A plant that assembles instruments moves parts between a conveyor and stacks of trays, in three shifts. People now do this by hand. The line needs a floor-standing six-axis robot arm with its own gripper. Trays stand all round it, so it may have no dead sector.

One gripper must take three sorts of light part without a tool change: one with a smooth flat face, one held upright by its sides, and one that leans 30° in its tray. While one part is being picked, nothing else may touch the tray.

The controller cabinet exists. It supplies three-phase 200 V and 24 V, and the line has air at 6 bar. Water spray and dust are normal. Grease in the three main joints must be changed on site with the motors in place.

The maker builds industrial machinery. It has machining, sheet-metal, paint and assembly shops, and regular suppliers of castings, forgings, mouldings, extrusions, gears, electronics, bearings and drives.

| Target or limit | Value |
|---|---|
| Load at the tool face, gripper included | 20 kg |
| Reach, upright axis to wrist centre | 1,725 mm |
| Turn about the upright axis | all directions |
| Speed, each of the three main axes | at least 170°/s |
| Speed, each wrist axis | at least 320°/s |
| Repeatability | ±0.1 mm |
| Mass with gripper | at most 270 kg |
| Base with plugs, without free cables | at most 420 x 600 mm |
| Depth of tray pockets | 20 mm |
| Protection of the arm | IP65 |
| Joint positions kept with the mains off | 12 months |
| Runaway of a main axis at full speed and load | stopped mechanically; spoiled parts may be changed |
| Tool face | ISO 9409-1-63-4-M6 |
| Floor fixing | M16 anchors |
| Volume | 800 a year |

## Design

## What the stretched arm asks of each joint

I divide the reach into 795 mm of lower arm and 930 mm of forearm. The tool face stands 95 mm further out. Stretched level, the load alone puts 20 x 9.81 x 1.82 = 357 N m on axis 2. With the arm's own weight I estimate 960 N m there, 345 on axis 3 and, with the load's centre about 100 mm beyond the face, 39 on axis 5. About axis 1 the loaded arm has an estimated 140 kg m².

| Axis | Motor | Ratio | Rated / peak, N m | Speed | Motor speed, rpm |
|---|---|---|---|---|---|
| 1 | 3 kW | 125 | 950 / 2,450 | 190°/s | 3,960 |
| 2 | 3 kW | 141 | 1,000 / 2,500 | 205°/s | 4,820 |
| 3 | 1.2 kW | 141 | 412 / 1,029 | 210°/s | 4,940 |
| 4 | 400 W | 85 | 86 / 235 | 400°/s | 5,670 |
| 5 | 400 W | 100 | 52 / 107 | 360°/s | 6,000 |
| 6 | 400 W | 50 | 33 / 73 | 610°/s | 5,080 |

Axis 1 carries no weight; its peak torque gives 2,450 / 140 = 17.5 rad/s². Axis 4 needs the same 39 N m as axis 5 when the tool is bent sideways. Cycloidal reducers drive axes 1 to 4, and strain-wave reducers axes 5 and 6. Their own main bearings carry the links, helped on axis 5 by a ball bearing on the opposite side.

## Four choices that shape the arm

| Question | Alternative | Why it loses | Chosen |
|---|---|---|---|
| Motor 1 | Pinion straight on the centre gear | 110 mm from the axis, a 130 mm motor comes within 45 mm of it, inside the reducer's 125 mm radius | An idler puts the motor 228 mm out |
| Lower arm | Fork round the elbow | It must straddle an elbow over 280 mm wide | One-sided arm; the forearm folds past it |
| Motors 5 and 6 | In the wrist | Their 200 V leads must cross axis 4, which turns ±270° | In the elbow, with two coaxial shafts |
| Stop of axis 1 | Fixed block | A 36 mm block and a 24 mm lug meet 30 mm off centre at a radius of 146 mm, so the turn ends at 168° | A lever that tips over |

## Keeping the middle of axis 1 open

The harness rises through a 52 mm guard tube in the hollow reducer. Gears of 25, 59 and 85 teeth, module 2, drive that reducer. They are hobbed in tempered 42CrMo4 and not quenched afterwards, so their flanks stay true.

Their play is 0.08 + 0.12 = 0.20 mm at the pitch line. At full reach that is 0.20 / 85 / 36.75 x 1,725 = 0.11 mm, on reversal only.

## A slim wrist driven from the elbow

Motor 4 drives its reducer by a 24:60 belt. Motors 5 and 6 turn a tube of 22 mm and a 10 mm shaft inside it. Three mitre pairs and two long belts take the motion round the corners. I estimate that the shafts whirl at 10,600 rpm, against 6,000 in use.

## Stopping a runaway

- **Axis 1:** a lug tips a 36 x 20 mm steel lever from one pin to the other, so the stop acts about 2° past 180° either way. An estimated 770 J bends the lever. Its plastic moment is 20 x 36² / 4 x 345 MPa = 2.24 kN m, which gives 19 to 20°.
- **Axes 2 and 3:** aluminium cups crumple at about 50 kN. Axis 2 brings an estimated 1,200 J and uses about 25 mm of its 50 mm cup. Axis 3 brings 285 J and uses about 6 mm.

## Cables, grease and batteries

On axis 1 the cables twist by 180° over 0.55 m. At axes 2 and 3 a 12 mm power trunk and a 7 mm signal trunk roll in loops on bend radii of 40 and 30 mm, and run inside the lower arm between them.

New grease enters reducers 1 to 3 on the motor's side and drives the old out through the output. A 5.2 Ah lithium battery keeps the encoders alive. Its lead has a service loop, so the hatch opens without cutting the supply.

## Three heads on one gripper

A suction cup, a straight claw and a claw slanted by 30° each hang on a cylinder of 75 mm stroke. Their tips stand 114, 121 and 158 mm below the cylinders' plates. The run-out cup is therefore 114 + 75 - 158 = 31 mm below the lowest idle head, before its bellows squash. Its own mount ends closer, 114 - 90 = 24 mm above the lip.

## Materials and processes at 800 a year

This volume pays for patterns but not for pressure dies. The castings get 1.1 to 1.5° of draft on most walls and 3 mm of stock on machined faces. Beyond axis 2 the links are aluminium: an iron lower arm of the same shape would weigh over twice as much, and axis 2 has only 40 N m to spare.

| Pieces | Material | Process |
|---|---|---|
| Base, turret | ductile iron | sand cast, milled |
| Lower arm, elbow housing, forearm, wrist housing | A356, temper T6 | sand cast with cores, machined |
| Motor hood; shoulder, elbow and wrist covers | A356 | sand cast, milled |
| Three swing gears | 42CrMo4 | turned, hobbed, bores ground |
| Turntable, guard tube, idler pin and spacer, cross shafts, tool flange | C45 | turned |
| Bend shaft; twist shaft | 42CrMo4; hardened shafting | turned, ground; cut to length |
| Nose ring, bearing disc, quills, collar, gripper adapter | 6061-T6 | turned |
| Tilt body, stop block, plate feet, switch guard | 6061-T6 | milled |
| Motor plates, gripper plate, tension arms | 6061-T6 | profile cut, drilled or milled |
| Stop lever; pressure rings | S355; C45 | laser cut |
| Connector plate; hatch, floor cover, bearing retainer; hub caps | S235; DC01; 5052-H32 | laser cut |
| Elbow bracket; valve box; reader bracket | S355; DC01; 5052-H32 | laser cut, bent |
| Crash cups | 6063-T6 | turned, anodised |
| Head mounts, cup block; fingers | 6061-T6; C45 | sawn, milled |
| Gaskets; battery board | NBR; FR4 | die cut; etched, assembled |

Motors, reducers, bearings, seals, mitres, pulleys, belts, cylinders and connectors are bought.

## Order of assembly and service

1. Fit the idler, reducer 1, motor 1 and the stop lever to the base.
2. Lower the turret on. Its screws go in through plugged holes in the crown.
3. Fit reducer 2, motor 2 and the lower arm.
4. Build the elbow and forearm on the bench. Tension belts 4 and 5 while motors 3 and 6 are still out, then fit these and bolt the elbow on.
5. Add the wrist, shim its mitres and tension its belts with rollers.
6. Close the covers, then add the hose pack and gripper.

The stop lever hangs on a pull dowel and each cup on one screw, so both are changed from outside.

## Check against the brief

The model that follows still lacks one change given under the weak spots: the earlier stops of axis 2. That holds up its release.

| Target | Verdict |
|---|---|
| 20 kg at the tool face | To be tested: an estimated 960 of 1,000 N m on axis 2; axis 5 lets the load's centre lie up to about 150 mm beyond the face |
| Reach 1,725 mm | To be checked: 795 + 930 needs axis 2 at 90°, and its earlier front stop has to act by about 92° |
| All directions | Met for the bare arm: ±180°; to be tested with the outside supply conduit, which has to follow from the floor |
| Main axes 170°/s | Met: 190, 205, 210 |
| Wrist axes 320°/s | Met: 400, 360, 610 |
| ±0.1 mm | To be tested; axis 1's gears alone take 0.11 of the 0.2 mm band on reversal, and the reducers' lost motion has to be added |
| 270 kg | Met: 239 kg, estimated |
| Base 420 x 600 mm | Met: 364 x 528 over the plugs |
| Three sorts of part, 20 mm pockets | To be tested: 24 mm free under the cup's mount and 31 under empty idle heads, before the bellows squash; the mount must be cut shorter if the squash takes over 4 mm plus the part's thickness, and how far held parts hang down has to be asked of the buyer |
| IP65 | To be tested; valves, gateway, gauge, ejector and code reader have no rating yet and must be bought for spray |
| Positions kept 12 months | Met on paper: 5,200 mAh / 0.3 mA = 17,300 h, two years |
| Grease changed with motors in place | Met on axes 1 to 3 |
| Runaway stopped | Not met on axis 2, where the lower arm strikes the motor hood either way, and forward also the floor or the stop lever, before its cup is spent; otherwise to be tested; the cups want a crush test |
| Tool face, anchors, supply | Met: four M6 on 63 mm, 18 mm holes for M16, 200 V, 24 V and 6 bar; whether the cabinet also gives the encoders' 5 V is still to be asked |
| 800 a year | The processes suit it; the shops' hours for 800 / 52 = 15 a week are still to be worked out |
| Three shifts | Not shown: needs a sum for the life of reducers, belts and moving cables |

These weak spots stay open, and the stops of axis 2 must be mended:

- The tool's conduit has no spare loop. While it is fitted, software must hold axis 4 to ±50° and axis 6 to part of its range, not worked out yet. If the buyer's trays need more, the conduit must get a loop.
- Twenty kilograms on top of the gripper would take axis 2 past its rated torque.
- The short stop of axis 3 overloads reducer 4's bearing, which must be checked after a crash, with its screws. Before release a sum must show that both still hold the forearm; if not, the cup must be longer and softer.
- The hood's 4 mm front wall passes within 3 mm of both the turret's lug and motor 1. If the foundry's tolerance can use up either gap, the wall must be milled on both faces.
- With axis 1 at about 82°, the lower arm meets the stop lever of axis 1 at an estimated 143° of its 155°. On the floor its elbow end strikes sooner, at 124° at the latest, and with axis 1 near -150° the arm strikes the motor hood at an estimated 102°. Leaning back with axis 1 near -30°, it strikes the hood at an estimated 106°, about where it meets its cup. Both stops of axis 2 must act early enough for their cups to be spent before any of these, so by about 92° forward and 96° back, as 25 mm of cup at a radius of 147 mm take 10°. The energy there and the room beside the folded wrist have to be worked out, and it costs over 60 of the 155°.
- The cable windows weaken the roof that carries the lower arm at its shoulder, and a crack there could drop the arm. At 14 mm the roof would be near its estimated fatigue limit, so it is 21 mm thick. Axis 1's push shears it and bends it across the 18 mm loop: each N/mm gives 6 x 9 / 21² + 1 / 21 = 0.17 MPa, against 6 x 9 / 14² + 1 / 14 = 0.35 MPa at 14 mm. That leaves a margin of about two, as is usual for cast aluminium, but the windows still want an endurance run. At the end of one window the earth screw's step leaves only 14 mm. It yields more, so each mm of it takes (18² / 21³ + 3.2 / 21) / (18² / 14³ + 3.2 / 14) = 0.54 of its neighbours' load, which makes 0.54 x 0.35 = 0.19 MPa; the run has to watch this step above all, and the screw must move if it cracks there. The added 0.4 kg lies round axis 2 and costs it no holding torque.

design.py (build123d, millimetres) builds the pieces and their assembly, and ends with product, the parts list, where each made piece names the folder of its shop programs. Its other words: bodies: what moves as one, the first standing still; joins: how the copies of a body hold; joints: a tree, each at 0 in the pose drawn; stops: copies that meet at the end of a range; couples: gears, screws, belts and cables; followers: pushed along until they touch; cables: drawn only; order: each copy with the way it comes from, and how far; show: about six seconds of the product at work; stands: false if it is held, hung or bolted down; mounted: what a wall, door or bench holds; pushed: stays until it is moved on; carries: the load of its use; yearly: how many are made in a year; spec: the ratings, loads, sizes and flows of such a product; drives: what moves each axis; tools: tool points with their payload; tolerances: datums, sizes and fits that matter, by piece. Part 1 of 5:

FILE: design.py
"""Six-axis handling robot, 20 kg at 1,725 mm, with its hose pack and a three-head gripper."""

import math
from bisect import bisect
from collections import defaultdict
from functools import cache
from itertools import accumulate
from typing import NamedTuple

from build123d import *


# ---------------------------------------------------------------- skeleton
SHOULDER_H = 550  # axis 2 above the feet, plumb over axis 1
LOWER_L = 795  # axis 2 to axis 3
FORE_L = 930  # axis 3 to the wrist centre
FLANGE_L = 95  # wrist centre to the tool face
SIDE = 110  # arm's middle plane to the seats of reducers 2 and 3
SWING, LEAN, FOLD = 82, 10, 102.5
BEND = 180 - LEAN - FOLD  # axis 5: the tool points down
DRAFT, STOCK = 1.5, 3  # of the castings: their draft, and what the foundry leaves on machined faces

# Each link has X along it and Z along its pitch axis, toward the lower arm's side.
TURRET = Rot(0, 0, SWING - 90) * Location(Plane((0, 0, SHOULDER_H), (0, 0, 1), (0, 1, 0)))
LOWER = TURRET * Rot(0, 0, -LEAN)
UPPER = LOWER * Pos(LOWER_L, 0, 0) * Rot(0, 0, -FOLD)
HAND = UPPER * Pos(FORE_L, 0, 0) * Rot(0, 0, -BEND)

# ---------------------------------------------------------------- outer shapes
FOOT_W, FOOT_T = 364, 20
BASE_R, BASE_BACK = 142, -176  # round front, flat back with the connector plate
DECK_Z = 215  # seat of reducer 1 and motor 1
LUG_W, LUG_H = 130, 205  # the buttresses left and right
SHELF_W, SHELF_BACK, SHELF_Z = 220, -310, 145  # gear room's overhang, under the hood
HOOD_WALL = 4.5
HOOD_FRONT, HOOD_FRONT_WALL, HOOD_DRAFT = -153, 4, 1.1  # its front wall passes between the turret's lug and motor 1
# Hood: height, half width, back, corner radius, front
HOOD = [*((z, *plan, HOOD_FRONT - (z - SHELF_Z) * math.tan(math.radians(HOOD_DRAFT)))
          for z, *plan in ((145, 132, -322, 55), (200, 129, -320, 55), (260, 124, -318, 53), (315, 115, -316, 50), (360, 105, -314, 46))),
        (386, 97, -311, 42, -161), (400, 88, -304, 37, -171), (406, 75, -293, 28, -185)]

DISC_R, DISC_LOW, DISC_TOP = 135, -330, -184  # the turret's foot
SHOULDER_SEAM, NECK_SIDE, CROWN_R = -70, 82, 127
LIP_LANDS = {2: 125, 3: 111}  # radii of the bosses on which the V-rings run, 4 inside the edge
# Shoulder cover: z, centre of the crown, its radius, lower end, corner radius
DOME = [(-70, 0, 124, -180, 30), (-92, 0, 121, -174, 32), (-108, 1, 115, -158, 38), (-118, 3, 108, -125, 50), (-130, 5, 98, -90, 60), (-148, 9, 76, -66, 52), (-160, 11, 48, -37, 34), (-166, 12, 16, -4, 11)]

# Rows: x, y0, y1, z0, z1, fullness
LOWER_ROWS = [(*row, (3.2, 5), 160) for row in (
    (-129, -129, 129, 126, 216), (20, -126, 126, 126, 216), (90, -117, 107, 126, 216), (165, -107, 89, 131, 216), (255, -94, 71, 138, 216), (360, -83, 59, 138, 216),
    (470, -82, 54, 138, 216), (570, -92, 60, 138, 216), (660, -103, 75, 139, 216), (725, -108, 93, 139, 216), (780, -109, 108, 139, 216), (904, -109, 109, 139, 216))]
LOWER_ENDS, LOWER_WALL, LOWER_PARTING = (129, 109), 7, 160
ARM_BOSSES, ARM_BOSS_Z = [(x, y) for x in (245, 355) for y in (-53, 29)], 131

ELBOW_ROWS = [(x, y0, y1, z0, z1, (n, 2.3), 0) for x, y0, y1, z0, z1, n in (
    (-141, -18, 32, -22, 40, 3), (-135, -46, 60, -48, 68, 3.4), (-120, -76, 93, -78, 92, 3.8), (-95, -108, 120, -108, 104, 4), (-60, -135, 139, -132, 107, 4),
    (-15, -150, 146, -146, 107, 4), (40, -151, 144, -146, 107, 3.8), (75, -143, 140, -139, 107, 3.3), (100, -132, 132, -130, 106, 2.8),
    (125, -114, 114, -113, 103, 2.4), (150, -97, 97, -97, 98, 2.3))]
BALL, BALL_R, BALL_BLEND = (-24, 20, -66), 110, 40  # the dome over the wrist motors
NOSE_X, ROLL_X = 145, 174  # the nose ring lies between them
FORE_ROWS = [(x, -r, r, -r, r, n, 0) for x, r, n in (
    (170, 85, 2), (200, 75, 2), (230, 69, 2), (280, 63, 2), (360, 57, 2), (450, 53, 2), (510, 52, 2.2), (545, 54, 3.2), (579, 55, 4.1))]
WRIST_X, WRIST_R, WRIST_SIDE, FORK = 575, 54, 58, 44  # root, half height, side faces, inner faces of the cheeks
# Wrist covers: height over the side face, half width, rear end
LID = [(0, 53.5, 594), (7, 53, 595), (36, 44, 604), (40, 38, 611)]


# ---------------------------------------------------------------- standard sizes
PITCH = {3: 0.5, 4: 0.7, 5: 0.8, 6: 1, 8: 1.25, 10: 1.5, 12: 1.75}
TAP_DRILL = {3: 2.5, 4: 3.3, 5: 4.2, 6: 5, 8: 6.8, 10: 8.5, 12: 10.2}
CLEARANCE = {3: 3.4, 4: 4.5, 5: 5.5, 6: 6.6, 8: 9, 10: 11, 12: 13.5}
COUNTERBORE = {3: 6.5, 4: 8, 5: 10, 6: 11, 8: 15, 10: 18, 12: 20}
CAP_HEAD = {3: (5.5, 2.5), 4: (7, 3), 5: (8.5, 4), 6: (10, 5), 8: (13, 6), 10: (16, 8), 12: (18, 10)}  # ISO 4762: head, key
BUTTON_HEAD = {4: (7.6, 2.5), 5: (9.5, 3), 6: (10.5, 4)}  # ISO 7380
NOTCH_L = 20
FIT, WIDE_FIT = 0.02, 0.06  # come off the radius of a pilot or a sliding seat; the second off the large ones
# Each bearing lies against a shoulder and is tight on one ring only: in an N7 seat, or else on a k6 shaft, which is so much over size, and in an H7 seat.
HOUSED, JOURNAL, SLID = {22: 21.99, 32: 31.98, 65: 64.97}, 0.01, {22: 22.01, 32: 32.01}
MARK = (3, 4)  # a gauge with two pins goes into two such holes, one each side of a joint, at the zero of its axis


class Bolts(NamedTuple):
    """A set of screws. The Z of face points from the tapped piece to the heads."""

    d: int
    length: float
    grip: float
    spots: list
    face: Location = Location()
    through: float = 0  # thickness of the tapped wall, where the thread runs right through it
    well: float = 0  # depth of the counterbore
    kind: str = "Screw"
    fine: float = 0  # the pitch, where it isn't the coarse one
    way: float = 0  # depth of the drilling, where it runs on as a passage

    @property
    def pitch(self):
        return self.fine or PITCH[self.d]

    @property
    def core(self):
        return round(self.d - self.fine, 1) if self.fine else TAP_DRILL[self.d]

    @property
    def thread(self):
        return self.through or self.length - self.grip + math.ceil(1.5 * self.pitch)

    @property
    def drilled(self):
        return self.through or self.way or self.thread + math.ceil(2 * self.pitch)

    def places(self, z=0):
        return [self.face * Pos(x, y, z) for x, y in self.spots]

    def within(self, place):
        """The same screws, seen from a piece that stands at place."""
        return self._replace(face=place.inverse() * self.face)


def grease_ports(spots, face, through=0, way=0):
    """M8 x 1, for a nipple or a DIN 906 taper plug."""
    return Bolts(8, 8, 0, spots, face, through, kind="Grease plug", fine=1, way=way)


def air_ports(spots, face):
    """M5, for a push-in fitting."""
    return Bolts(5, 4, 0, spots, face)


class Servo(NamedTuple):
    name: str
    grams: int
    square: float
    flange: float
    pilot: float
    boss: float  # height of the pilot
    pcd: float
    screw: int
    length: float
    shaft: float
    reach: float
    key: float
    tip: int  # thread in the shaft's end
    aim: int  # the plugs look toward the shaft (1) or away from it
    lead: float  # diameter of the power and brake cable


class Reducer(NamedTuple):
    name: str
    grams: int
    od: float
    flange: float
    pilot: float
    depth: float  # of the case below its seat
    rise: float  # of the output face above the seat
    out: float  # diameter of the output, which is its pilot
    proud: float  # of the output above the case
    shank: float  # diameter of the input
    tail: float  # of the input below the case
    bore: float = 0
    nose: float = 0  # of the input above the output face, where it is driven from that side


class Gear(NamedTuple):
    module: float
    teeth: int
    width: float
    backlash: float = 0.04  # comes off each tooth

    @property
    def r(self):
        return self.module * self.teeth / 2

    @property
    def tip(self):
        return self.r + self.module


class Hub(NamedTuple):
    """An end of the lower arm: a drum round a reducer and a loop of the harness. The X of at looks along the arm."""

    at: Location
    unit: Reducer
    loop: float  # radius of the harness
    seat: int  # diameter of the V-ring's step
    ribs: tuple  # their angles, where the loop never comes
    cap: int  # height of its cap's seat

    @property
    def x(self):
        return self.at.position.X

    @property
    def rim(self):
        return self.seat / 2 + V_RING[0]


class Tray(NamedTuple):
    """A bent sheet by its outside sizes. r: the bends' inner radius. flanges: the height of each side that is folded up."""

    x0: float
    x1: float
    y0: float
    y1: float
    t: float
    r: float
    flanges: dict

    @property
    def flat(self):
        return [v + way * (self.r + self.t) * (side in self.flanges) for v, way, side in zip(self[:4], (1, -1, 1, -1), ("-X", "+X", "-Y", "+Y"))]

    def root(self, side):
        """Where that flange leaves the flat, X outward."""
        x0, x1, y0, y1 = self.flat
        x, y, turn = {"+X": (x1, (y0 + y1) / 2, 0), "-X": (x0, (y0 + y1) / 2, 180), "+Y": ((x0 + x1) / 2, y1, 90), "-Y": ((x0 + x1) / 2, y0, -90)}[side]
        return Pos(x, y) * Rot(0, 0, turn), (y1 - y0 if side[1] == "X" else x1 - x0)


# ---------------------------------------------------------------- drives, all
SERVOS = {
    "Large": Servo("AC servo motor 200 V 3 kW, 9.5 N m, peak 28 N m, 5000 rpm, 130 flange, IP67, with 24 V brake and absolute encoder", 10500, 130, 12, 110, 5, 145, 8, 180, 22, 47, 6, 8, 1, 12),
    "Medium": Servo("AC servo motor 200 V 1.2 kW, 3.8 N m, peak 12 N m, 5000 rpm, 100 flange, with 24 V brake and absolute encoder", 5000, 100, 10, 95, 3, 115, 8, 146, 19, 42, 6, 6, 1, 9),
    "Small": Servo("AC servo motor 200 V 400 W, 1.27 N m, peak 4.4 N m, 6000 rpm, 60 flange, with 24 V brake and absolute encoder", 1700, 60, 7, 50, 3, 70, 5, 122, 14, 35, 5, 5, -1, 7),
}
LARGE, MEDIUM, SMALL = SERVOS.values()
SHAFT_SHOULDER = 6  # above a motor's flange
REDUCERS = {
    1: Reducer("hollow cycloidal reducer size 100C with main bearings, 36.75 to 1, 980 N m, peak 2450 N m", 19500, 250, 22, 199, 20, 45, 170, 6, 96, 9, 66),
    2: Reducer("cycloidal reducer size 100N with main bearings, 141 to 1, 1000 N m, peak 2500 N m", 11700, 190, 22, 160, 20, 55, 130, 6, 40, 14),
    3: Reducer("cycloidal reducer size 42N with main bearings, 141 to 1, 412 N m, peak 1029 N m", 6300, 159, 20, 133, 14, 55, 104, 6, 30, 13),
    4: Reducer("hollow cycloidal reducer size 140, sealed, 34 to 1 at the case, 200 N m, peak 500 N m, with roller main bearings for a tilting moment of 1160", 5600, 150, 20, 120, 20, 38, 100, 3.5, 42, 0, 31, 19),
    5: Reducer("strain wave reducer size 20, high torque, sealed, with crossed roller bearing and input shaft, 100 to 1, 52 N m, peak 107 N m", 980, 84, 8, 70, 14, 27, 50, 3.5, 14, 1),
    6: Reducer("strain wave reducer size 20, high torque, sealed, with crossed roller bearing and input shaft, 50 to 1, 33 N m, peak 73 N m", 980, 84, 8, 70, 14, 27, 50, 3.5, 14, 0.5),
}
R1, R2, R3, R4, R5, R6 = REDUCERS.values()
RATIO = {1: 36.75, 2: 141, 3: 141, 4: 34, 5: 100, 6: 50}
# New grease enters reducers 1 to 3 on the motor's side, and drives the old out through the output at these places.
WAY_D, WAY_ANGLE, WAY_RING = 6, 150, 10  # the last is the bore of the O-ring round reducer 1's way
GREASE_WAYS = {n: Rot(0, 0, WAY_ANGLE) * Pos(r, 0) for n, r in ((1, 66), (2, R2.shank / 2), (3, R3.shank / 2))}
PINION_1, IDLER, CENTRE = Gear(2, 25, 24), Gear(2, 59, 20), Gear(2, 85, 20, 0.08)  # the last has room for the play of reducer 1's pilot
MITRE, SPIRAL, MITRE_BACK, MITRE_TOE = Gear(1.5, 30, 7, 0.06), 35, 38, 18  # angle of its teeth; hub's end and toe, from the apex
SHIM, SPACER = 0.5, 4  # rings behind the mitres' hubs, picked by thickness to set the mesh
MITRE_SEAT = MITRE_BACK + SHIM
KEYWAY = {3: 1.4, 5: 2.3, 6: 2.8}  # DIN 6885: a key's width, and its way's depth in the hub
KEY_W, KEY_L, KEY_SEAT = 3, 10, 1.8  # the size for a shaft of 10. The hollow bend shaft takes it too, at 52 MPa, and its hubs are ordered with that way
BELT_PITCH, BELT_W, PULLEY_TEETH, ROLL_TEETH = 5, 9, 24, 60  # HTD 5M
PULLEY_R, ROLL_R = (BELT_PITCH * teeth / math.tau for teeth in (PULLEY_TEETH, ROLL_TEETH))
BELT_LAND, BELT_BACK, GROOVE_D = 0.57, 1.17, 3.5  # from the pitch line; a pulley's hobbed grooves are drawn round
PULLEY_W, PULLEY_BOSS = 13, 2
PULLEY_MID = PULLEY_BOSS + PULLEY_W / 2
MITRE_KEY = 31  # key and set screw, from the apex
BEARINGS, BEARING_FLANGE = {"6900": (10, 22, 6), "F6900": (10, 22, 6), "6804": (20, 32, 7), "6810": (50, 65, 7)}, 1.5  # all sealed and greased for life
SEALS = {1: (60, 80, 8), 2: (40, 62, 7), 3: (30, 47, 7), 5: (50, 65, 7), "bend shaft": (22, 30, 4), "twist shaft": (10, 17, 3), "cross shaft": (12, 19, 5)}
V_RING = (6.5, 8)  # type L: height of its section, and fitted width
DOWEL, STOP_PIN, STOP_PIN_OVER = (6, 16), (16, 50), 0.04
DIAMOND = (5.97, 1.8, 30)  # a diamond pin's head: diameter, width of its two lands, slant of its flats. Its hole may lie 0.05 off along X
# The buffers are aluminium cups. They bear a drive's peak torque, and crumple in a crash without throwing the arm back; they are then changed.
BUFFERS, BUFFER_WALL = {2: (32, 50), 3: (24, 20)}, 3  # diameter and height. At about 50 kN they take 1,550 J in 32 and 450 J in 9
FLANK_CUT = (8, 3)  # a stop's milled flank: the cut's width, and its root's radius
FLANK_RUNS = {2: (-24, 32), 3: (-16, 28)}  # of that cut, inward and outward from the buffer's axis
OVERRUN = {2: 1.5, 3: 0.3}  # degrees from the end of a range to its stop
RANGES = {1: (-180, 180), 2: (-105, 155), 3: (-150, 163)}  # of SWING, LEAN and FOLD
HUBS = {2: Hub(Location(), R2, 102.5, 230, (-10,), 227), 3: Hub(Pos(LOWER_L, 0) * Rot(0, 0, 180), R3, 87, 200, (-10, -60), 220)}
TRUNK_D, NEST, SADDLE = {1: 12, -1: 7}, 10, 8  # the power and the signal trunk; from one to the other; from the first to the face that it is tied to
CORD, GLAND_W, GLAND_H = 2, 2.7, 1.5  # O-rings and their steps and grooves: 25% squeeze, 78% fill
GASKET, SQUEEZED = 1, 0.8  # flat gaskets, free and under their covers
CIRCLIP, CIRCLIP_GROOVE = 1.2, (33.7, 1.3)  # DIN 472 for a bore of 32
CLINCH_HOLE = 5.4  # for M4 self-clinching nuts


# ================================================================ lofted bodies
def section(x, y0, y1, z0, z1, n, mid, slope):
    """The outline across X at x. n: 2 an ellipse, 6 nearly square, above and below mid. Both halves lean in from mid by the draft."""
    y, half, edges = (y0 + y1) / 2, (y1 - y0) / 2, []
    for high, power in zip((z1 - mid, z0 - mid), n):
        lean = min(slope * abs(high), 0.6 * half)
        turns = [k * math.pi / 400 for k in range(401)]
        rise = [abs(math.sin(t)) ** (2 / power) if 0 < k < 400 else 0 for k, t in enumerate(turns)]
        fine = [Vector(x, y + (half - lean * r) * math.copysign(abs(math.cos(t)) ** (2 / power), math.cos(t)), mid + high * r) for t, r in zip(turns, rise)]
        run = [0, *accumulate((b - a).length for a, b in zip(fine, fine[1:]))]
        spots = [(bisect(run, s := run[-1] * k / 12) - 1, s) for k in range(1, 12)]
        points = [fine[0], *(fine[i] + (fine[i + 1] - fine[i]) * ((s - run[i]) / (run[i + 1] - run[i])) for i, s in spots), fine[-1]]
        ways = [Vector(0, -lean, way * high).normalized() * (run[-1] / 12) for way in (1, -1)]
        edges.append(Edge.make_spline(points, ways, parameters=list(range(13)), scale=False))
    return Wire(edges)


def barrel(row, depth):
    """Rows that close an end as a barrel about Z."""
    x, y0, y1, z0, z1, n, mid = row
    y, out = (y0 + y1) / 2, []
    for f in (0.12, 0.2, 0.3, 0.4, 0.5, 0.6, 0.7, 0.8, 0.87, 0.93, 0.97, 0.99, 1):
        fz = 1 - (1 - f) ** 4 * 1.3
        out.append((x + depth * (1 - math.sqrt(1 - f * f)), y + (y0 - y) * f, y + (y1 - y) * f, mid + (z0 - mid) * fz, mid + (z1 - mid) * fz, n, mid))
    return out


def faired(rows, count=0):
    """Rows at even steps, on curves that pass through the given ones and never overshoot them."""
    steps = [math.hypot(b[0] - a[0], max(abs(v - u) for u, v in zip(a[1:5], b[1:5]))) for a, b in zip(rows, rows[1:])]
    rates = [[(v - u) / h for u, v in zip(a, b)] for a, b, h in zip(rows, rows[1:], steps)]
    slopes = [rates[0], *([2 * p * q / (p + q) if p * q > 0 else 0 for p, q in zip(a, b)] for a, b in zip(rates, rates[1:])), rates[-1]]
    out, count = [], count or min(max(round(sum(steps) / 15), 20), 40)
    for i in range(count):
        s, k = i * sum(steps) / (count - 1), 0
        while k < len(steps) - 1 and s > steps[k]:
            s, k = s - steps[k], k + 1
        t, h = s / steps[k], steps[k]
        out.append([(1 + 2 * t) * (1 - t) ** 2 * a + t * (1 - t) ** 2 * h * p + t * t * (3 - 2 * t) * b + t * t * (t - 1) * h * q for a, b, p, q in zip(rows[k], rows[k + 1], slopes[k], slopes[k + 1])])
    return out


def even(rows):
    return [(*r[:5], (r[5], r[6]), r[7]) for r in faired([(*r[:5], *(r[5] if isinstance(r[5], tuple) else (r[5], r[5])), r[6]) for r in rows])]


def body(rows, wall=0, ends=None):
    """A smooth solid along X through rows. With wall: the room inside it. ends: the radii of a barrel at each end."""
    if wall:
        near = [(rows[max(k - 1, 0)], rows[min(k + 1, len(rows) - 1)]) for k in range(len(rows))]
        rows = [(r[0], *(r[i] + wall * math.hypot(1, (b[i] - a[i]) / (b[0] - a[0])) * (1 if i % 2 else -1) for i in range(1, 5)), *r[5:]) for r, (a, b) in zip(rows, near)]
    if ends:
        rows = barrel((rows[0][0] + wall, *rows[0][1:]), ends[0] - wall) + rows[1:-1] + barrel((rows[-1][0] - wall, *rows[-1][1:]), wall - ends[1])[::-1]
    rows = even(rows)
    near = [(rows[max(k - 1, 0)], rows[min(k + 1, len(rows) - 1)]) for k in range(len(rows))]
    steep = [min(math.hypot(1, max(abs(b[1] - a[1]), abs(b[2] - a[2])) / (b[0] - a[0])), 4) for a, b in near]
    return Solid.make_loft([section(*r, math.tan(math.radians(DRAFT)) * s) for r, s in zip(rows, steep)])


def hull(z, *circles):
    """The outline at height z of a band drawn round circles (x, y, radius), listed anticlockwise."""
    pairs = list(zip(circles, circles[1:] + circles[:1]))
    turns = [math.atan2(b[1] - a[1], b[0] - a[0]) - math.acos((a[2] - b[2]) / math.dist(a[:2], b[:2])) for a, b in pairs]
    on = lambda c, t: Vector(c[0] + c[2] * math.cos(t), c[1] + c[2] * math.sin(t), z)
    edges = []
    for k, (a, b) in enumerate(pairs):
        middle = turns[k - 1] + (turns[k] - turns[k - 1]) % math.tau / 2
        edges += [Edge.make_three_point_arc(on(a, turns[k - 1]), on(a, middle), on(a, turns[k])), Edge.make_line(on(a, turns[k]), on(b, turns[k]))]
    return Wire(edges)


def corners(x0, x1, y0, y1, r):
    """The four circles of a rounded rectangle."""
    return [(x1 - r, y0 + r, r), (x1 - r, y1 - r, r), (x0 + r, y1 - r, r), (x0 + r, y0 + r, r)]


def drafted(circles, z0, z1, parting=0, draft=DRAFT):
    """A prism round circles from z0 to z1 that narrows away from the parting."""
    levels = [z0, parting, z1] if z0 < parting < z1 else [z0, z1]
    widest = min(abs(z - parting) for z in levels)
    lean = lambda z: (abs(z - parting) - widest) * math.tan(math.radians(draft))
    if len(circles) == 1:
        (x, y, r), = circles
        return lathe([(0, z0), *((r - lean(z), z) for z in levels), (0, z1)], Pos(x, y))
    return Solid.make_loft([hull(z, *((x, y, r - lean(z)) for x, y, r in circles)) for z in levels], ruled=True)


# ================================================================ features
def facing(axis, x=0, y=0, z=0):
    """A place whose Z looks along the named axis."""
    way = {"X": Vector(1, 0, 0), "Y": Vector(0, 1, 0), "Z": Vector(0, 0, 1)}[axis[1]] * (1 if axis[0] == "+" else -1)
    return Location(Plane((x, y, z), (0, 1, 0) if axis[1] == "X" else (1, 0, 0), way))


def polar(r, angle):
    return r * math.cos(math.radians(angle)), r * math.sin(math.radians(angle))


def radial(r, angle, z=0):
    """A place on a cylinder about Z whose Z looks outward."""
    return Rot(0, 0, angle) * facing("+X", r, 0, z)


def ring(pcd, count, start=0):
    return [polar(pcd / 2, start + 360 * k / count) for k in range(count)]


def grid(xs, ys):
    return [(x, y) for x in xs for y in ys]


def lathe(profile, at=Location()):
    """The solid that a profile of (radius, z) sweeps about Z."""
    return Solid.revolve(Face(Wire.make_polygon([(r, 0, z) for r, z in profile])), 360, Axis.Z).moved(at)


def rod(d, z0, z1, at=Location()):
    return Solid.make_cylinder(d / 2, z1 - z0, Plane.XY.offset(z0)).moved(at)


def hoop(bore, d, z0, z1, at=Location()):
    return lathe([(bore / 2, z0), (d / 2, z0), (d / 2, z1), (bore / 2, z1)], at)


def block(x0, x1, y0, y1, z0, z1, at=Location()):
    return Solid.make_box(x1 - x0, y1 - y0, z1 - z0, Plane((x0, y0, z0))).moved(at)


def cut(*solids):
    add(list(solids), mode=Mode.SUBTRACT)


def turned(outside, inside=()):
    """Revolves a profile about Z into the part being built. Both lists are (radius, z), from the low end up."""
    inside = list(inside) or [(0, outside[0][1]), (0, outside[-1][1])]
    with BuildSketch(Plane.XZ) as half:
        Polygon(*outside, *inside[::-1], align=None)
    revolve(half.sketch, Axis.Z)


def stepped(z, *steps, lead=0.5):
    """A profile from z up through steps (diameter, top), with a lead-in at both ends; lead is negative in a bore."""
    points = []
    for d, top in steps:
        points += [(d / 2, z), (d / 2, top)]
        z = top
    (r0, z0), (r1, z1), c = points[0], points[-1], abs(lead)
    return [*([(r0 - lead, z0), (r0, z0 + c)] if r0 else points[:1]), *points[1:-1], *([(r1, z1 - c), (r1 - lead, z1)] if r1 else points[-1:])]


def bored(z, *steps):
    return stepped(z, *steps, lead=-0.5)


def seat(at, *steps, lead=0.5):
    """A stepped bore (diameter, depth) down from a face, with a lead-in at its mouth."""
    points, z = [(0, 0), (steps[0][0] / 2 + lead, 0)], -lead
    for d, depth in steps:
        points += [(d / 2, z), (d / 2, -depth)]
        z = -depth
    return lathe(list(dict.fromkeys([*points, (0, z)])), at)


def tap(*sets):
    for b in sets:
        cut(*[rod(b.d, -b.thread, 0, at) for at in b.places()])
        if b.way:  # it ends in the drill's point
            cut(*[lathe([(0, 0), (b.core / 2, 0), (b.core / 2, -b.way), (0.1, -b.way - 0.3 * b.core), (0, -b.way - 0.3 * b.core)], at) for at in b.places()])
        elif not b.through:
            cut(*[rod(b.core, -b.drilled, -b.thread, at) for at in b.places()])


def clear(*sets):
    for b in sets:
        cut(*[rod(CLEARANCE[b.d], 0, b.grip + 0.5, at) for at in b.places()])
        if b.well:
            cut(*[rod(COUNTERBORE[b.d], b.grip, b.grip + b.well, at) for at in b.places()])


def grooved(d, z):
    """The groove for an O-ring of that bore, from z up."""
    cut(hoop(d, d + 4 * GLAND_H, z, z + GLAND_W))


def mark(*spots):
    cut(*[rod(MARK[0], -MARK[1], MARK[0], at) for at in spots])


def dowelled(*spots, pin=DOWEL):
    """Reams for a pin whose middle lies at each spot: it bottoms along -Z, and has room along +Z."""
    cut(*[rod(pin[0], -pin[1] / 2, pin[1] / 2 + 1, at) for at in spots])


def buffer_bolts(axis, lug, r, z, swing, half=0):
    """The screw for a buffer on each side of a lug. What strikes them lies swing degrees from it, and is 2 x half wide."""
    _, high = BUFFERS[axis]
    return [Bolts(6, 12, BUFFER_WALL, [(0, 0)], lug * Rot(0, 0, side * swing) * facing(way, r, -side * (half + high), z)) for side, way in ((1, "+Y"), (-1, "-Y"))]


def flank_cuts(axis, faces):
    """What is milled off the two flanks of a lug or a striker."""
    (d, _), (wide, root), (inner, outer) = BUFFERS[axis], FLANK_CUT, FLANK_RUNS[axis]
    with BuildPart() as sweep:
        add(stadium(outer - inner + wide, wide, -d / 2 - root, d))
        fillet(sweep.edges().group_by(Axis.Z)[0], root)
    return [sweep.part.moved(at * Pos((inner + outer) / 2, 0, wide / 2) * Rot(side * 90, 0, 0)) for side, at in zip((1, -1), faces)]


def outward(x, y, spine):
    """The direction to a spot from the nearest point of a stretch of the X axis."""
    return Vector(x - min(max(x, spine[0]), spine[1]), y).normalized()


def notch(b, spine):
    """Clearance holes in a sloping wall, each in a recess that is open to the outside."""
    clear(b._replace(well=0))
    for (x, y), at in zip(b.spots, b.places()):
        out = outward(x, y, spine)
        cut(stadium(COUNTERBORE[b.d] + NOTCH_L, COUNTERBORE[b.d], b.grip, b.grip + b.well, at * Location(Plane(out * NOTCH_L / 2, out, (0, 0, 1)))))


def stadium(length, width, z0, z1, at=Location()):
    """A round-ended bar along X."""
    with BuildPart() as bar:
        with BuildSketch(Plane.XY.offset(z0)):
            SlotOverall(length, width)
        extrude(amount=z1 - z0)
    return bar.part.moved(at)


def key_place(d, z):
    """The floor of a key's seat on the +X side of a shaft."""
    return Location(Plane((d / 2 - KEY_SEAT, 0, z), (0, 0, 1), (1, 0, 0)))


def keyseat(d, z):
    return stadium(KEY_L, KEY_W, 0, 3, key_place(d, z))


def keyway(d, w, z0, z1):
    return block(0, d / 2 + KEYWAY[w], -w / 2, w / 2, z0, z1)


def half_tooth(gear, r, at):
    """Half the angle, in radians, that an involute tooth of 20 degrees fills at radius at."""
    involute = lambda q: math.tan(a := math.acos(min(r * math.cos(math.radians(20)) / q, 1))) - a
    return (math.pi * gear.module / 2 - gear.backlash) / (2 * r) + involute(r) - involute(at)


def hob(gear, z):
    """Cuts the tooth gaps into the blank being built, from z up. A tooth looks along +X."""
    root, step = gear.r - 1.25 * gear.module, 360 / gear.teeth
    foot = max(root, gear.r * math.cos(math.radians(20)))
    flank = lambda q, side: polar(q, step / 2 + side * (step / 2 - math.degrees(half_tooth(gear, gear.r, q))))
    with BuildSketch() as gap:
        with BuildLine():
            for side in (1, -1):
                ThreePointArc(flank(foot, side), flank(gear.r, side), flank(gear.tip + 0.2, side))
                if foot > root:
                    Line(flank(root, side), flank(foot, side))
            for q in (root, gear.tip + 0.2):
                Line(flank(q, 1), flank(q, -1))
        make_face()
    extrude([Pos(0, 0, z) * Rot(0, 0, k * step) * gap.face() for k in range(gear.teeth)], gear.width, (0, 0, 1), mode=Mode.SUBTRACT)


def grooves(teeth):
    """The middles of a pulley's grooves. A land looks along +X."""
    return ring(BELT_PITCH * teeth / math.pi - 2 * BELT_LAND - 0.9, teeth, 180 / teeth)


def gasket(outline, window, bolts, lug=0):
    """A flat gasket between two outlines. lug: its radius round each screw, where the band is too narrow for the hole."""
    with BuildPart() as sheet:
        with BuildSketch():
            add(Face(outline))
            add(Face(window), mode=Mode.SUBTRACT)
            with Locations(bolts.spots):
                if lug:
                    Circle(lug)
                Circle(CLEARANCE[bolts.d] / 2, mode=Mode.SUBTRACT)
        extrude(amount=GASKET)
    return sheet.part


def oblong(long, wide, r):
    return hull(0, *corners(-long / 2, long / 2, -wide / 2, wide / 2, r))


def folded(tray):
    """Adds a bent sheet to the part being built."""
    t, outer = tray.t, tray.r + tray.t
    add(block(*tray.flat, 0, t))
    for side, high in tray.flanges.items():
        at, wide = tray.root(side)
        with BuildSketch(Plane.XZ) as bend:
            with Locations((0, outer)):
                Circle(outer)
                Circle(tray.r, mode=Mode.SUBTRACT)
            Rectangle(outer, outer, align=Align.MIN, mode=Mode.INTERSECT)
            with Locations((tray.r, outer)):
                Rectangle(t, high - outer, align=Align.MIN)
        extrude(at * bend.sketch, wide / 2, both=True)


# ================================================================ the skin
def base_plan(inset=0):
    r = BASE_R - inset
    return [(r - 22, BASE_BACK + inset + 22, 22), (0, 0, r), (22 - r, BASE_BACK + inset + 22, 22)]


@cache
def base_skin(stock=0):
    with BuildPart() as skin:
        add(drafted(corners(-FOOT_W / 2 + 1, FOOT_W / 2 - 1, -LUG_W / 2, LUG_W / 2, 14), FOOT_T - 5, LUG_H))
        fillet(skin.edges().group_by(Axis.Z)[-1], 5)
        add(drafted(corners(-FOOT_W / 2, FOOT_W / 2, BASE_BACK + 6, FOOT_W / 2, 14), -stock, FOOT_T, -stock))
        add(drafted(base_plan(), -stock, DECK_Z + stock, -stock, 1.1))
    return skin.part


def hood_skin(wall=0):
    top, start = HOOD[-1][0], HOOD[-4][0]
    rows = [(z - wall * max(z - start, 0) / (top - start), half - wall, back + wall, r - wall, front - min(wall, HOOD_FRONT_WALL)) for z, half, back, r, front in HOOD]
    q = 22 - wall
    return Solid.make_loft([hull(z, (half - r, back + r, r), (half - q, front - q, q), (q - half, front - q, q), (r - half, back + r, r)) for z, half, back, r, front in faired(rows, 24)])


def keyhole(centre, r, low, corner):
    """The shoulder's outline: a crown whose flanks close in by 10 degrees."""
    t = math.radians(10)
    y = (r - corner) / math.cos(t) - (centre - low - corner) * math.tan(t)
    return [(centre, 0, r), (low + corner, y, corner), (low + corner, -y, corner)]


@cache
def turret_skin(stock=0):
    with BuildPart() as skin:
        add(drafted(keyhole(0, CROWN_R, -262, 30), SHOULDER_SEAM + 1.5, NECK_SIDE, draft=1.1))
        add(drafted(keyhole(*DOME[0][1:]), SHOULDER_SEAM - stock, SHOULDER_SEAM + 2))
        add(drafted([(0, 0, LIP_LANDS[2])], NECK_SIDE - 5, SIDE + stock, draft=1.1))
        with BuildSketch():
            with BuildLine():
                Polyline((DISC_TOP, 75), (DISC_TOP, 0), (DISC_LOW, 0), (DISC_LOW, DISC_R), (DISC_TOP - 60, DISC_R))
                RadiusArc((DISC_TOP - 60, DISC_R), (DISC_TOP, 75), 62)
            make_face()
        revolve(axis=Axis.X)
    return skin.part


def dome_skin(wall=0):
    last = len(DOME) - 1
    lift = lambda k: wall * min(k / 3, 1)
    inset = lambda k: wall * (1 - 0.9 * k / last)
    rows = [(z + lift(k), c, r - inset(k), low + inset(k), corner - inset(k)) for k, (z, c, r, low, corner) in enumerate(DOME)]
    return Solid.make_loft([hull(z, *keyhole(*outline)) for z, *outline in faired(rows, 28)])


@cache
def elbow_skin():
    return body(ELBOW_ROWS)


def slot(rear, half, corner):
    """The wrist's outline from the side: round about axis 5, with two corners at the rear."""
    return [(FORE_L, 0, half), (rear + corner, half - corner, corner), (rear + corner, corner - half, corner)]


@cache
def wrist_skin(stock=0):
    with BuildPart() as skin:
        add(drafted(slot(WRIST_X - 30, WRIST_R + 1.4, 10), -WRIST_SIDE - stock, WRIST_SIDE + stock))
        add(lathe([(0, -stock), (65 - 0.6 * stock, -stock), (83, 30), (83, 500), (0, 500)], facing("+X", WRIST_X)), mode=Mode.INTERSECT)
    return skin.part


def lid_skin():
    return Solid.make_loft([hull(z, *slot(rear, half, half - 22)) for z, half, rear in LID], ruled=True)


# ================================================================ base and axis 1
DECK = Pos(0, 0, DECK_Z)
IDLER_Y = -(CENTRE.r + IDLER.r)
MOTOR_1_Y = IDLER_Y - IDLER.r - PINION_1.r
MOTOR_1 = facing("-Z", 0, MOTOR_1_Y, DECK_Z)
GEAR_FLOOR, GEAR_ROOF, GEAR_Z = 153, 198, 169  # the gear room, and the underside of its wheels
BASE_WALL, SEAL_Z, IDLER_BOSS_Z = 13, 155, GEAR_Z
ANCHORS, ANCHOR_D, ANCHOR_Z = grid((-161, 161), (-148, 161)), 18, 19  # for M16
DOWELS = grid((-161, 161), (110,))  # 12 H7
PANEL_PAD, PANEL_SIZE, PANEL_WINDOW, PANEL_T = facing("-Y", 0, -178, 63), (268, 116, 4), (234, 76, 10), 4
HATCH_PAD, HATCH_SIZE, HATCH_WINDOW, HATCH_T = facing("+Y", 0, 146, 78), (152, 100, 4), (120, 74, 6), 3  # battery hatch
FLOOR_PAD, FLOOR_COVER_D, FLOOR_HOLE, FLOOR_T = facing("-Z", z=7), 236, 200, 2  # the core's opening in the foot
PANEL, HATCH, FLOOR_COVER = (pad * Pos(0, 0, SQUEEZED) for pad in (PANEL_PAD, HATCH_PAD, FLOOR_PAD))
# Heavy-duty connectors of sizes 24B and 10B: where each stands, and the pitch of its holes. The cut-out is 18 shorter.
SOCKETS, SOCKET_ROW, SOCKET_HOLES, SOCKET_CUT, SOCKET_DEPTH = {"Harness": (-56, 130), "Signal": (78, 83)}, -10, 32, (18, 35), 20
SOCKET_Y, SOCKET_Z = PANEL.position.Y - PANEL_T + SOCKET_DEPTH, PANEL.position.Z + SOCKET_ROW
SWITCH, SWITCH_FOOT = Pos(-160, -10, LUG_H - 4), 5
CHANNEL, CHANNEL_W, CHANNEL_FLOOR = (-15, 18, -37, 37, 0, 29), 20, 3  # the guard in which the switch stands
SWITCH_PAD = (-20, CHANNEL[1] + 0.5, CHANNEL[2] - 11, CHANNEL[3] + 11, 10)
# Axis 1's stop. The turret's lug tips a lever over from one pin to the other, so that it acts just beyond 180 degrees either way.
# A crash at full speed and load, 770 J, bends the lever by 19 degrees at 31 kN; it is then changed
LEVER_PIVOT, LEVER_SIZE, LEVER_TILT, LEVER_REST = facing("+Y", 0, 149, 156) * Rot(0, 0, -90), (150, 36, 20), 16.5, 50
LEVER_SLOT, CONSOLE = (124, LEVER_SIZE[2] + 1), (72, 175, 136, 212)  # half width, front, underside, top
LEVER_PINS = [LEVER_PIVOT * Rot(0, 0, side * LEVER_TILT) * Pos(LEVER_REST, side * (LEVER_SIZE[1] + STOP_PIN[0]) / 2, 1) for side in (1, -1)]
# The lever hangs on a pull dowel, ISO 8735, behind a keeper washer. A screw in its thread draws it, and the lever lifts out
PIVOT_PIN, PIVOT_FACE, PULL_THREAD = (16, 45), LEVER_PIVOT * Pos(0, 0, 24), Bolts(8, 14, 0, [(0, 0)])
KEEPER, KEEPER_PITCH, KEEPER_LAND_D = (5.3, 15, 1.2), 13.5, 32
KEEPER_LAND = PIVOT_FACE * Pos(0, KEEPER_PITCH / 2)
KEEPER_BOLT = Bolts(5, 12, KEEPER[2], [(0, KEEPER_PITCH)], PIVOT_FACE, PIVOT_FACE.position.Y - LEVER_PIVOT.position.Y - LEVER_SLOT[1] / 2)
LEVER_EYE = PIVOT_PIN[0] + 0.25
BOARD, BOARD_SIZE, STANDOFF_H = HATCH * Rot(0, 180, 0) * Pos(-16, 0, 10), (76, 60, 1.6), 10
BOARD_HOLES, BOARD_HOLE_D, BOARD_PLUG_X = grid((-33, 33), (-25, 25)), 3.2, 31
BATTERY = HATCH * Rot(0, 180, 0) * Pos(42, 0, 0)


def motor_bolts(servo, at, length, through=0):
    return Bolts(servo.screw, length, servo.flange, ring(servo.pcd, 4, 45), at * Rot(180, 0, 0), through)


def sealed_steps(unit, depth):
    """The seat of a reducer or motor: the step for its O-ring, and its H7 pilot bore."""
    return [(unit.pilot + 2 * GLAND_W, GLAND_H), (unit.pilot, depth)]


CASE_1 = Bolts(8, 35, R1.flange, ring(233, 14), DECK, DECK_Z - GEAR_ROOF)
MOTOR_1_BOLTS = motor_bolts(LARGE, MOTOR_1, 25)
IDLER_FOOT = (16, 6)
IDLER_BOLT = Bolts(10, 60, 41, [(0, IDLER_Y)], Pos(0, 0, IDLER_BOSS_Z - IDLER_FOOT[1]))
GREASE_1 = grease_ports([(0, 0)], facing("-Z", 15, -270, SHELF_Z), GEAR_FLOOR - SHELF_Z)  # inlet and drain, in the floor at the gear room's far end
HOOD_RIBS = (-68, 68)
HOOD_BOLTS = Bolts(5, 16, 8, grid(HOOD_RIBS, (157, 205)), facing("-Y", 0, SHELF_BACK, 0), well=8)
HOOD_PANEL, HOOD_FLATS, HOOD_BEAD = 78, [(SHELF_Z, -317), (234, -314)], (8, -325)  # half width of its back; height and y of the flats beside it; radius and y of the beads over the ribs
HOOD_VENT = Bolts(4, 6, 0, [(-16, 177)], facing("-Y", 0, -320.3, 0), HOOD_WALL, 2, "Button screw")
PANEL_BOLTS = Bolts(5, 12, SQUEEZED + PANEL_T, grid((-122, 0, 122), (-50, 50)), PANEL_PAD)
HATCH_BOLTS = Bolts(5, 10, SQUEEZED + HATCH_T, [*grid((-69, -23, 23, 69), (-43, 43)), *grid((-69, 69), (0,))], HATCH_PAD)
FLOOR_BOLTS = Bolts(5, 10, SQUEEZED + FLOOR_T, ring(220, 8, 22.5), FLOOR_PAD, kind="Button screw")
SWITCH_GLAND = Bolts(12, 8, 0, [(-100, 29)], PANEL * Pos(0, 0, PANEL_T), PANEL_T, fine=1.5)
SWITCH_BOLTS = Bolts(5, 16, SWITCH_FOOT + CHANNEL_FLOOR, grid((0,), (-31, 31)), SWITCH)
SOCKET_BOLTS = Bolts(4, 8, 4, [(x + u * pitch, SOCKET_ROW + v * SOCKET_HOLES) for x, pitch in SOCKETS.values() for u, v in grid((-0.5, 0.5), (-0.5, 0.5))], PANEL * Pos(0, 0, PANEL_T), PANEL_T)
PANEL_VENT = Bolts(6, 6, 0, [(-68, 27)], SOCKET_BOLTS.face, PANEL_T, kind="Button screw")  # shuts the port for purge air
STANDOFFS = Bolts(3, 3, 0, BOARD_HOLES, BOARD * Pos(0, 0, -STANDOFF_H), HATCH_T)
BOARD_BOLTS = Bolts(3, 6, BOARD_SIZE[2], BOARD_HOLES, BOARD)
BATTERY_BOLTS = Bolts(3, 5, 2, grid((0,), (-31, 31)), BATTERY, HATCH_T)
LEVELLERS = Bolts(8, 0, 0, [*grid((-163, 163), (-100,)), *grid((-120, 120), (163,))], Pos(0, 0, FOOT_T), FOOT_T)  # for levelling screws
LEAD_HOLE, LEAD_HOLE_D = (89, MOTOR_1_Y), 26
LEAD_WAYS = [(0, -5, LARGE.lead), (-2, 7, 7), (7, 5, 3.5)]  # motor 1's two leads and the earth wire: x, y and diameter in that hole
TERMINAL_T, WAVE_T = 0.8, 0.5  # an earth wire's ring, and the spring washer on it
BASE_EARTH = Bolts(4, 6, TERMINAL_T + WAVE_T, [(0, 0)], DECK * Pos(LEAD_HOLE[0] + LEAD_WAYS[2][0], -167) * Rot(0, 0, -90))
BASE_TAPS = [LEVELLERS, CASE_1, MOTOR_1_BOLTS, IDLER_BOLT, GREASE_1, KEEPER_BOLT, SWITCH_BOLTS, HOOD_BOLTS, PANEL_BOLTS, HATCH_BOLTS, FLOOR_BOLTS, BASE_EARTH]
PANEL_TAPS = [b.within(PANEL) for b in (SOCKET_BOLTS, SWITCH_GLAND, PANEL_VENT)]
HATCH_TAPS = [STANDOFFS.within(HATCH), BATTERY_BOLTS.within(HATCH)]


def base_body(stock=0):
    with BuildPart() as base:
        add(base_skin(stock))
        add(drafted(corners(-SHELF_W / 2, SHELF_W / 2, SHELF_BACK - 3.5, -100, 35), SHELF_Z, DECK_Z + stock, draft=1.1))
        add(drafted(corners(-136, 136, PANEL_PAD.position.Y - 5, -150, 4), -stock, 122, -stock, 1.1))
        half, front, low, top = CONSOLE
        add(drafted(corners(-80, 80, 90, HATCH_PAD.position.Y + 5, 4), FOOT_T - 5, low, draft=1.1))
        add(drafted(corners(-half, half, 100, front, 10), low, top, draft=1.1))
        cut(*[drafted([(x, y, 12)], -STOCK, 5, -STOCK, 10) for x, y in LEVELLERS.spots])
    return base.part


def base_rooms(stock=0):
    """The dry room below, with its three openings and two ducts, and the gear room above it."""
    with BuildPart() as dry:
        add(drafted(base_plan(BASE_WALL), -stock, SHELF_Z, -stock, 1.1))
        fillet(dry.edges().group_by(Axis.Z)[-1], 5)
        cut(rod(100, SHELF_Z - 7, SHELF_Z), rod(40, SHELF_Z - 14, SHELF_Z, Pos(0, IDLER_Y)))
        for side in (-1, 1):  # the buttresses are hollow
            add([drafted(corners(*sorted((side * x, side * 168)), -52, 52, 8), -stock, z, -stock, 1.1) for x, z in ((100, SHELF_Z - 6), (133, LUG_H - 16))])
        cut(block(-FOOT_W, FOOT_W, -FOOT_W, FOOT_W, -STOCK, FOOT_T))
        add(rod(FLOOR_HOLE, -stock, FOOT_T))
        add([Solid.extrude(Face(oblong(*window)), (0, 0, -deep)).moved(pad * Pos(0, 0, 10)) for pad, window, deep in ((PANEL_PAD, PANEL_WINDOW, 35), (HATCH_PAD, HATCH_WINDOW, 55))])
        for x in (-89, 89):
            add(drafted(corners(x - 12, x + 12, -290, -118, 8), GEAR_FLOOR, GEAR_ROOF, draft=0))
            add(drafted(corners(x * 1.14 - 23, x * 1.14 + 23, -158, -116, 8), SHELF_Z - 10, GEAR_ROOF, draft=0))
    with BuildPart() as wet:
        add(rod(250, GEAR_FLOOR, GEAR_ROOF))
        cut(*[block(-130, 130, *ys, GEAR_FLOOR, GEAR_ROOF) for ys in ((-130, -107), (118, 130))])
        add(drafted([(0, IDLER_Y + 30, 69), (0, MOTOR_1_Y, 62)], GEAR_FLOOR, GEAR_ROOF, draft=0))
        cut(rod(100, GEAR_FLOOR, SEAL_Z + stock), drafted([(0, IDLER_Y, 14.8)], GEAR_FLOOR, IDLER_BOSS_Z + stock, draft=10))
        add(rod(68, SHELF_Z - 10, GEAR_ROOF))
    return dry.part, wet.part


@cache
def make_base():
    with BuildPart() as base:
        add(base_body())
        cut(*base_rooms())
        cut(block(-140, 140, -70, 60, 0, 10, PANEL_PAD), block(-90, 90, -55, 54, 0, 10, HATCH_PAD), block(-120, 120, SHELF_BACK - 10, SHELF_BACK, SHELF_Z, DECK_Z))
        cut(seat(DECK, *sealed_steps(R1, 20), lead=0), seat(DECK * Pos(0, MOTOR_1_Y), *sealed_steps(LARGE, 20), lead=0), rod(FLOOR_COVER_D + 2, 0, FLOOR_PAD.position.Z))
        cut(seat(DECK * Pos(0, IDLER_Y), (32, 20)), seat(Pos(0, IDLER_Y, IDLER_BOSS_Z), IDLER_FOOT))
        cut(seat(Pos(0, 0, SEAL_Z), (SEALS[1][1], SEALS[1][2] + 1)), rod(LEAD_HOLE_D, GEAR_ROOF - 1, DECK_Z, Pos(*LEAD_HOLE)))
        cut(drafted(corners(*SWITCH_PAD), 0, 30, draft=0).moved(SWITCH))
        cut(stadium(*LEVER_SLOT, CONSOLE[2] - 4, DECK_Z, Pos(0, LEVER_PIVOT.position.Y)))  # it drains over the hatch
        cut(*[rod(STOP_PIN[0], -STOP_PIN[1] / 2, STOP_PIN[1], at) for at in LEVER_PINS])
        cut(rod(KEEPER_LAND_D, 0, 5, KEEPER_LAND), rod(PIVOT_PIN[0], -PIVOT_PIN[1], 0, PIVOT_FACE))
        with Locations([(x, y, FOOT_T) for x, y in ANCHORS]):
            CounterBoreHole(ANCHOR_D / 2, 16, FOOT_T - ANCHOR_Z, FOOT_T)
        cut(*[rod(12, 0, FOOT_T, Pos(x, y)) for x, y in DOWELS])
        tap(*BASE_TAPS)
    return base.part


def make_switch_guard():
    with BuildPart() as guard:
        add(block(*CHANNEL))
        fillet(guard.edges().filter_by(Axis.Z), 2)
        cut(block(-CHANNEL_W / 2, CHANNEL_W / 2, *CHANNEL[2:4], CHANNEL_FLOOR, CHANNEL[5]))
        clear(SWITCH_BOLTS.within(SWITCH))
    return guard.part


def make_stop_lever():
    long, wide, thick = LEVER_SIZE
    with BuildPart() as lever:
        with BuildSketch() as outline:
            Rectangle(long, wide, align=(Align.MIN, Align.CENTER))
            fillet(outline.vertices().group_by(Axis.X)[-1], 6)
            Circle(wide / 2)
            Circle(LEVER_EYE / 2, mode=Mode.SUBTRACT)
        extrude(amount=thick)
    return lever.part


def hood_flats(wall=0):
    """What is taken off the back corners, so that the middle stands out as a panel."""
    return [drafted(corners(*sorted((side * (HOOD_PANEL - wall), side * 150)), -360, y + wall, 3 + wall), z - (wall or STOCK), HOOD[-2][0], draft=-1.1) for side in (-1, 1) for z, y in HOOD_FLATS]


def hood_beads(stock=0):
    (r, y), top = HOOD_BEAD, HOOD_BOLTS.spots[-1][1]
    with BuildPart() as beads:
        add([drafted([(x, 0, r + 4), (x, top, r)], HOOD_BOLTS.grip, 20, draft=0).moved(HOOD_BOLTS.face) for x in HOOD_RIBS])
        add(drafted(corners(-100, 100, y, SHELF_BACK, 4), SHELF_Z - stock, DECK_Z), mode=Mode.INTERSECT)
    return beads.solids()


def hood_ribs(stock=0):
    """The screws draw these onto the shelf."""
    return [block(x - 8, x + 8, -330, SHELF_BACK + stock, SHELF_Z - 3, DECK_Z - 1) for x in HOOD_RIBS]


def hood_room(stock=0):
    with BuildPart() as room:
        add(hood_skin(HOOD_WALL))
        add(block(-140, 140, BASE_BACK, -130, SHELF_Z - 3, DECK_Z + 1.5))  # straddles the base
        cut(*hood_ribs(stock))
        cut(*hood_flats(HOOD_WALL))
    return room.part


@cache
def make_motor_hood():
    with BuildPart() as hood:
        add(hood_skin())
        cut(*hood_flats())
        add(hood_beads())
        cut(hood_room())
        clear(HOOD_BOLTS, HOOD_VENT)
        tap(HOOD_VENT)
    return hood.part


@cache
def make_connector_plate():
    with BuildPart() as plate:
        with BuildSketch():
            RectangleRounded(*PANEL_SIZE)
            for x, pitch in SOCKETS.values():
                with Locations((x, SOCKET_ROW)):
                    RectangleRounded(pitch - SOCKET_CUT[0], SOCKET_CUT[1], 3, mode=Mode.SUBTRACT)
        extrude(amount=PANEL_T)
        clear(PANEL_BOLTS.within(PANEL))
        tap(*PANEL_TAPS)
    return plate.part


@cache
def make_battery_hatch():
    with BuildPart() as plate:
        with BuildSketch():
            RectangleRounded(*HATCH_SIZE)
        extrude(amount=HATCH_T)
        clear(HATCH_BOLTS.within(HATCH))
        tap(*HATCH_TAPS)
    return plate.part


def make_floor_cover():
    with BuildPart() as plate:
        with BuildSketch():
            Circle(FLOOR_COVER_D / 2)
        extrude(amount=FLOOR_T)
        clear(FLOOR_BOLTS.within(FLOOR_COVER))
    return plate.part

def make_connector_gasket():
    return gasket(oblong(*PANEL_SIZE), oblong(*PANEL_WINDOW), PANEL_BOLTS)


def make_hatch_gasket():
    return gasket(oblong(*HATCH_SIZE), oblong(*HATCH_WINDOW), HATCH_BOLTS)


def make_floor_gasket():
    return gasket(Wire.make_circle(FLOOR_COVER_D / 2), Wire.make_circle(FLOOR_HOLE / 2 + 2), FLOOR_BOLTS)


@cache
def make_battery_board():
    with BuildPart() as board:
        with BuildSketch():
            Rectangle(*BOARD_SIZE[:2])
            with Locations(BOARD_HOLES):
                Circle(BOARD_HOLE_D / 2, mode=Mode.SUBTRACT)
        extrude(amount=BOARD_SIZE[2])
    return board.part


# The pinion stands on its motor's flange: the hub on the shaft's shoulder, the teeth at the far end.
# The three gears are finish-hobbed in tempered steel and not quenched, so their flanks stay true. They see 600 MPa at the peak torque, and their play is 0.11 at full reach.
PINION_1_END = 48
PINION_1_SHAPE = (stepped(SHAFT_SHOULDER, (38, PINION_1_END - PINION_1.width), (2 * PINION_1.tip, PINION_1_END)), bored(SHAFT_SHOULDER, (LARGE.shaft, PINION_1_END)))


def make_swing_pinion():
    with BuildPart() as wheel:
        turned(*PINION_1_SHAPE)
        cut(keyway(LARGE.shaft, LARGE.key, 0, PINION_1_END))
        hob(PINION_1, PINION_1_END - PINION_1.width)
    return wheel.part


IDLER_AT = Pos(0, IDLER_Y, GEAR_Z) * Rot(0, 0, 90)
IDLER_SHAPE = (stepped(0, (2 * IDLER.tip, IDLER.width)), bored(0, (HOUSED[32], 7), (29, 13), (HOUSED[32], IDLER.width)))
SPACER_SHAPE = (stepped(0, (23.8, 1), (28.6, 5), (23.8, 6), lead=0.2), stepped(0, (20.1, 6), lead=-0.4))  # its rib centres it in the idler until the pin is in
IDLER_PIN_SHAPE = ([*stepped(-5.5, (IDLER_FOOT[0] - FIT, 0), lead=1)[:2], (IDLER_FOOT[0] / 2 - FIT / 2, 0.2), (10 - FIT / 2, 2.2),  # the cone draws the idler onto its axis
                    *stepped(0, (20 - FIT, IDLER.width), (23.8, 27), (32 - 2 * FIT, 46))[2:]], bored(-5.5, (11, 35), (18, 46)))
PIN_GROOVE_D, PIN_GROOVE_Z = 29, 36  # for the O-ring in its head


def make_idler_gear():
    with BuildPart() as wheel:
        turned(*IDLER_SHAPE)
        hob(IDLER, 0)
    return wheel.part


@cache
def make_idler_spacer():
    with BuildPart() as spacer:
        turned(*SPACER_SHAPE)
    return spacer.part


def make_idler_pin():
    with BuildPart() as pin:
        turned(*IDLER_PIN_SHAPE)
        grooved(PIN_GROOVE_D, PIN_GROOVE_Z)
    return pin.part


CENTRE_AT = Pos(0, 0, GEAR_Z) * Rot(0, 0, 90)
CENTRE_BOLTS = Bolts(6, 20, 10, ring(82, 6), facing("-Z", z=DECK_Z - R1.depth - R1.tail), well=7)
CENTRE_SHAPE = (stepped(0, (2 * CENTRE.tip, CENTRE.width), (120, 25.5)), bored(0, (R1.bore, 17), (R1.shank, 25.5)))


def make_centre_gear():
    with BuildPart() as wheel:
        turned(*CENTRE_SHAPE)
        clear(CENTRE_BOLTS.within(CENTRE_AT))
        hob(CENTRE, 0)
    return wheel.part


TABLE_Z, TABLE_T, TABLE_D, GUARD_SEAT = DECK_Z + R1.rise, 18, 248, 62
TABLE = Rot(0, 0, SWING - 90) * Pos(0, 0, TABLE_Z)
OUTPUT_1 = Bolts(12, 35, TABLE_T, [spot for start in (65, 90, 115) for spot in ring(118, 3, start)], TABLE)
TABLE_BOLTS = Bolts(10, 25, 12, ring(216, 12, 15), TABLE * facing("-Z", z=TABLE_T), well=11)
TABLE_JACKS = Bolts(8, 0, 0, ring(216, 4), Pos(0, 0, TABLE_T), TABLE_T + 5)  # screws here push it out of the turret
TABLE_DOWEL = facing("-Z", *polar(108, 30), TABLE_T)
TABLE_SHAPE = (stepped(-5, (TABLE_D - 4, 6), (TABLE_D - 2 * WIDE_FIT, TABLE_T), lead=1), bored(-5, (R1.out, 0), (GUARD_SEAT, TABLE_T)))
OUTLET_1, OUTLET_WINDOW = grease_ports([(0, 0)], radial(TABLE_D / 2 - WIDE_FIT, WAY_ANGLE, 11), way=63), 12  # axis 1's old grease leaves through the turret's skirt
GUARD_BORE, BUNDLE = 52, 9  # four cables rise through the guard tube, each so far from its two middle planes
GUARD_SHAPE = (stepped(-124, (SEALS[1][0], 0), (GUARD_SEAT + 0.06, TABLE_T), (68, TABLE_T + 4), lead=1), stepped(-124, (GUARD_BORE, TABLE_T + 4), lead=-1.5))


def make_turntable():
    with BuildPart() as table:
        turned(*TABLE_SHAPE)
        clear(OUTPUT_1.within(TABLE), TABLE_BOLTS.within(TABLE))
        cut(rod(DOWEL[0], 0, TABLE_JACKS.through, TABLE_DOWEL), rod(WAY_D, 0, OUTLET_1.face.position.Z, GREASE_WAYS[1]))
        tap(TABLE_JACKS, OUTLET_1)
    return table.part


def make_guard_tube():
    with BuildPart() as tube:
        turned(*GUARD_SHAPE)
    return tube.part


# ================================================================ turret and axis 2
FLANK = Pos(0, 0, SIDE)  # seat of reducer 2 on the turret, and of reducer 3 on the elbow
TURRET_WALL, MOTOR_2_Z = 11, 70
# The harness rolls in a loop round reducers 2 and 3. Angles on the turret and the elbow: its slot, where it comes to lie on the face, and its tie
SLOTS, SLOT_W, LANDINGS, TIE_PAST = {2: (111, 137), 3: (212, 244)}, 16, {2: 140, 3: 249}, 7
TIE_STUD = Bolts(5, 7, 0, [(0, 0)])
FLANK_TIES = {n: TIE_STUD._replace(face=FLANK * Rot(0, 0, a + TIE_PAST) * Pos(HUBS[n].loop, 0)) for n, a in LANDINGS.items()}
MOTOR_2 = Pos(0, 0, MOTOR_2_Z) * Rot(0, 0, 180)
LEDGE = facing("-X", TABLE_Z + TABLE_T - SHOULDER_H)  # where the turret stands on the turntable
CASE_2 = Bolts(8, 35, R2.flange, ring(176, 16, 11.25), FLANK)
MOTOR_2_BOLTS = motor_bolts(LARGE, MOTOR_2, 25, SIDE - R2.depth - 1 - MOTOR_2_Z)
LEAD_TIE = TIE_STUD._replace(face=facing("-Z", -120, -33.5, 66) * Rot(0, 0, 75))  # on a boss: it takes the twist and the weight of motor 2's leads off their plugs
DOME_BOLTS = Bolts(5, 30, 22, [(113, 0), (56, 98), (56, -98), (-70, 102), (-70, -102)], facing("-Z", z=SHOULDER_SEAM), well=35)
DOME_SPINE = (-50, 0)
VENT = Bolts(6, 8, 0, [(-105, 0)], facing("-Z", z=-127), 12, kind="Button screw")  # shuts the port for the leak test
DOG = Bolts(6, 6, 0, [(-292, 0)], facing("-Z", z=-DISC_R), 7, kind="Button screw")  # its head passes 1.7 from the home switch at the zero of axis 1, the turret 5
# Axis 2's stop: the lower arm's block meets a buffer on either side of a lug that is cast on the neck. At full speed the loaded arm, its rotor and its fall bring 1,200 J
STOP_R, STOP_ANGLES, STOP_Z, STOP_H = 147, (-4, 34), 124, 40
FREE_2 = (STOP_ANGLES[1] - RANGES[2][0] + OVERRUN[2], STOP_ANGLES[0] - RANGES[2][1] - OVERRUN[2] + 360)  # the sector that the block never enters
LUG_2, LUG_2_PLAN = Rot(0, 0, sum(FREE_2) / 2), [(137, 19, 5), (137, -19, 5), (175, -40, 5), (206, -25, 5), (206, 25, 5), (175, 40, 5)]
BUFFER_BOLTS = {2: buffer_bolts(2, LUG_2, STOP_R, STOP_Z - STOP_H / 2, (FREE_2[1] - FREE_2[0]) / 2)}  # their folds have 6 of room all round
# Over each screw into reducer 1 the crown has a plugged hole for the screw and its driver
ACCESS_D, ACCESS_PLUG = 20, 8
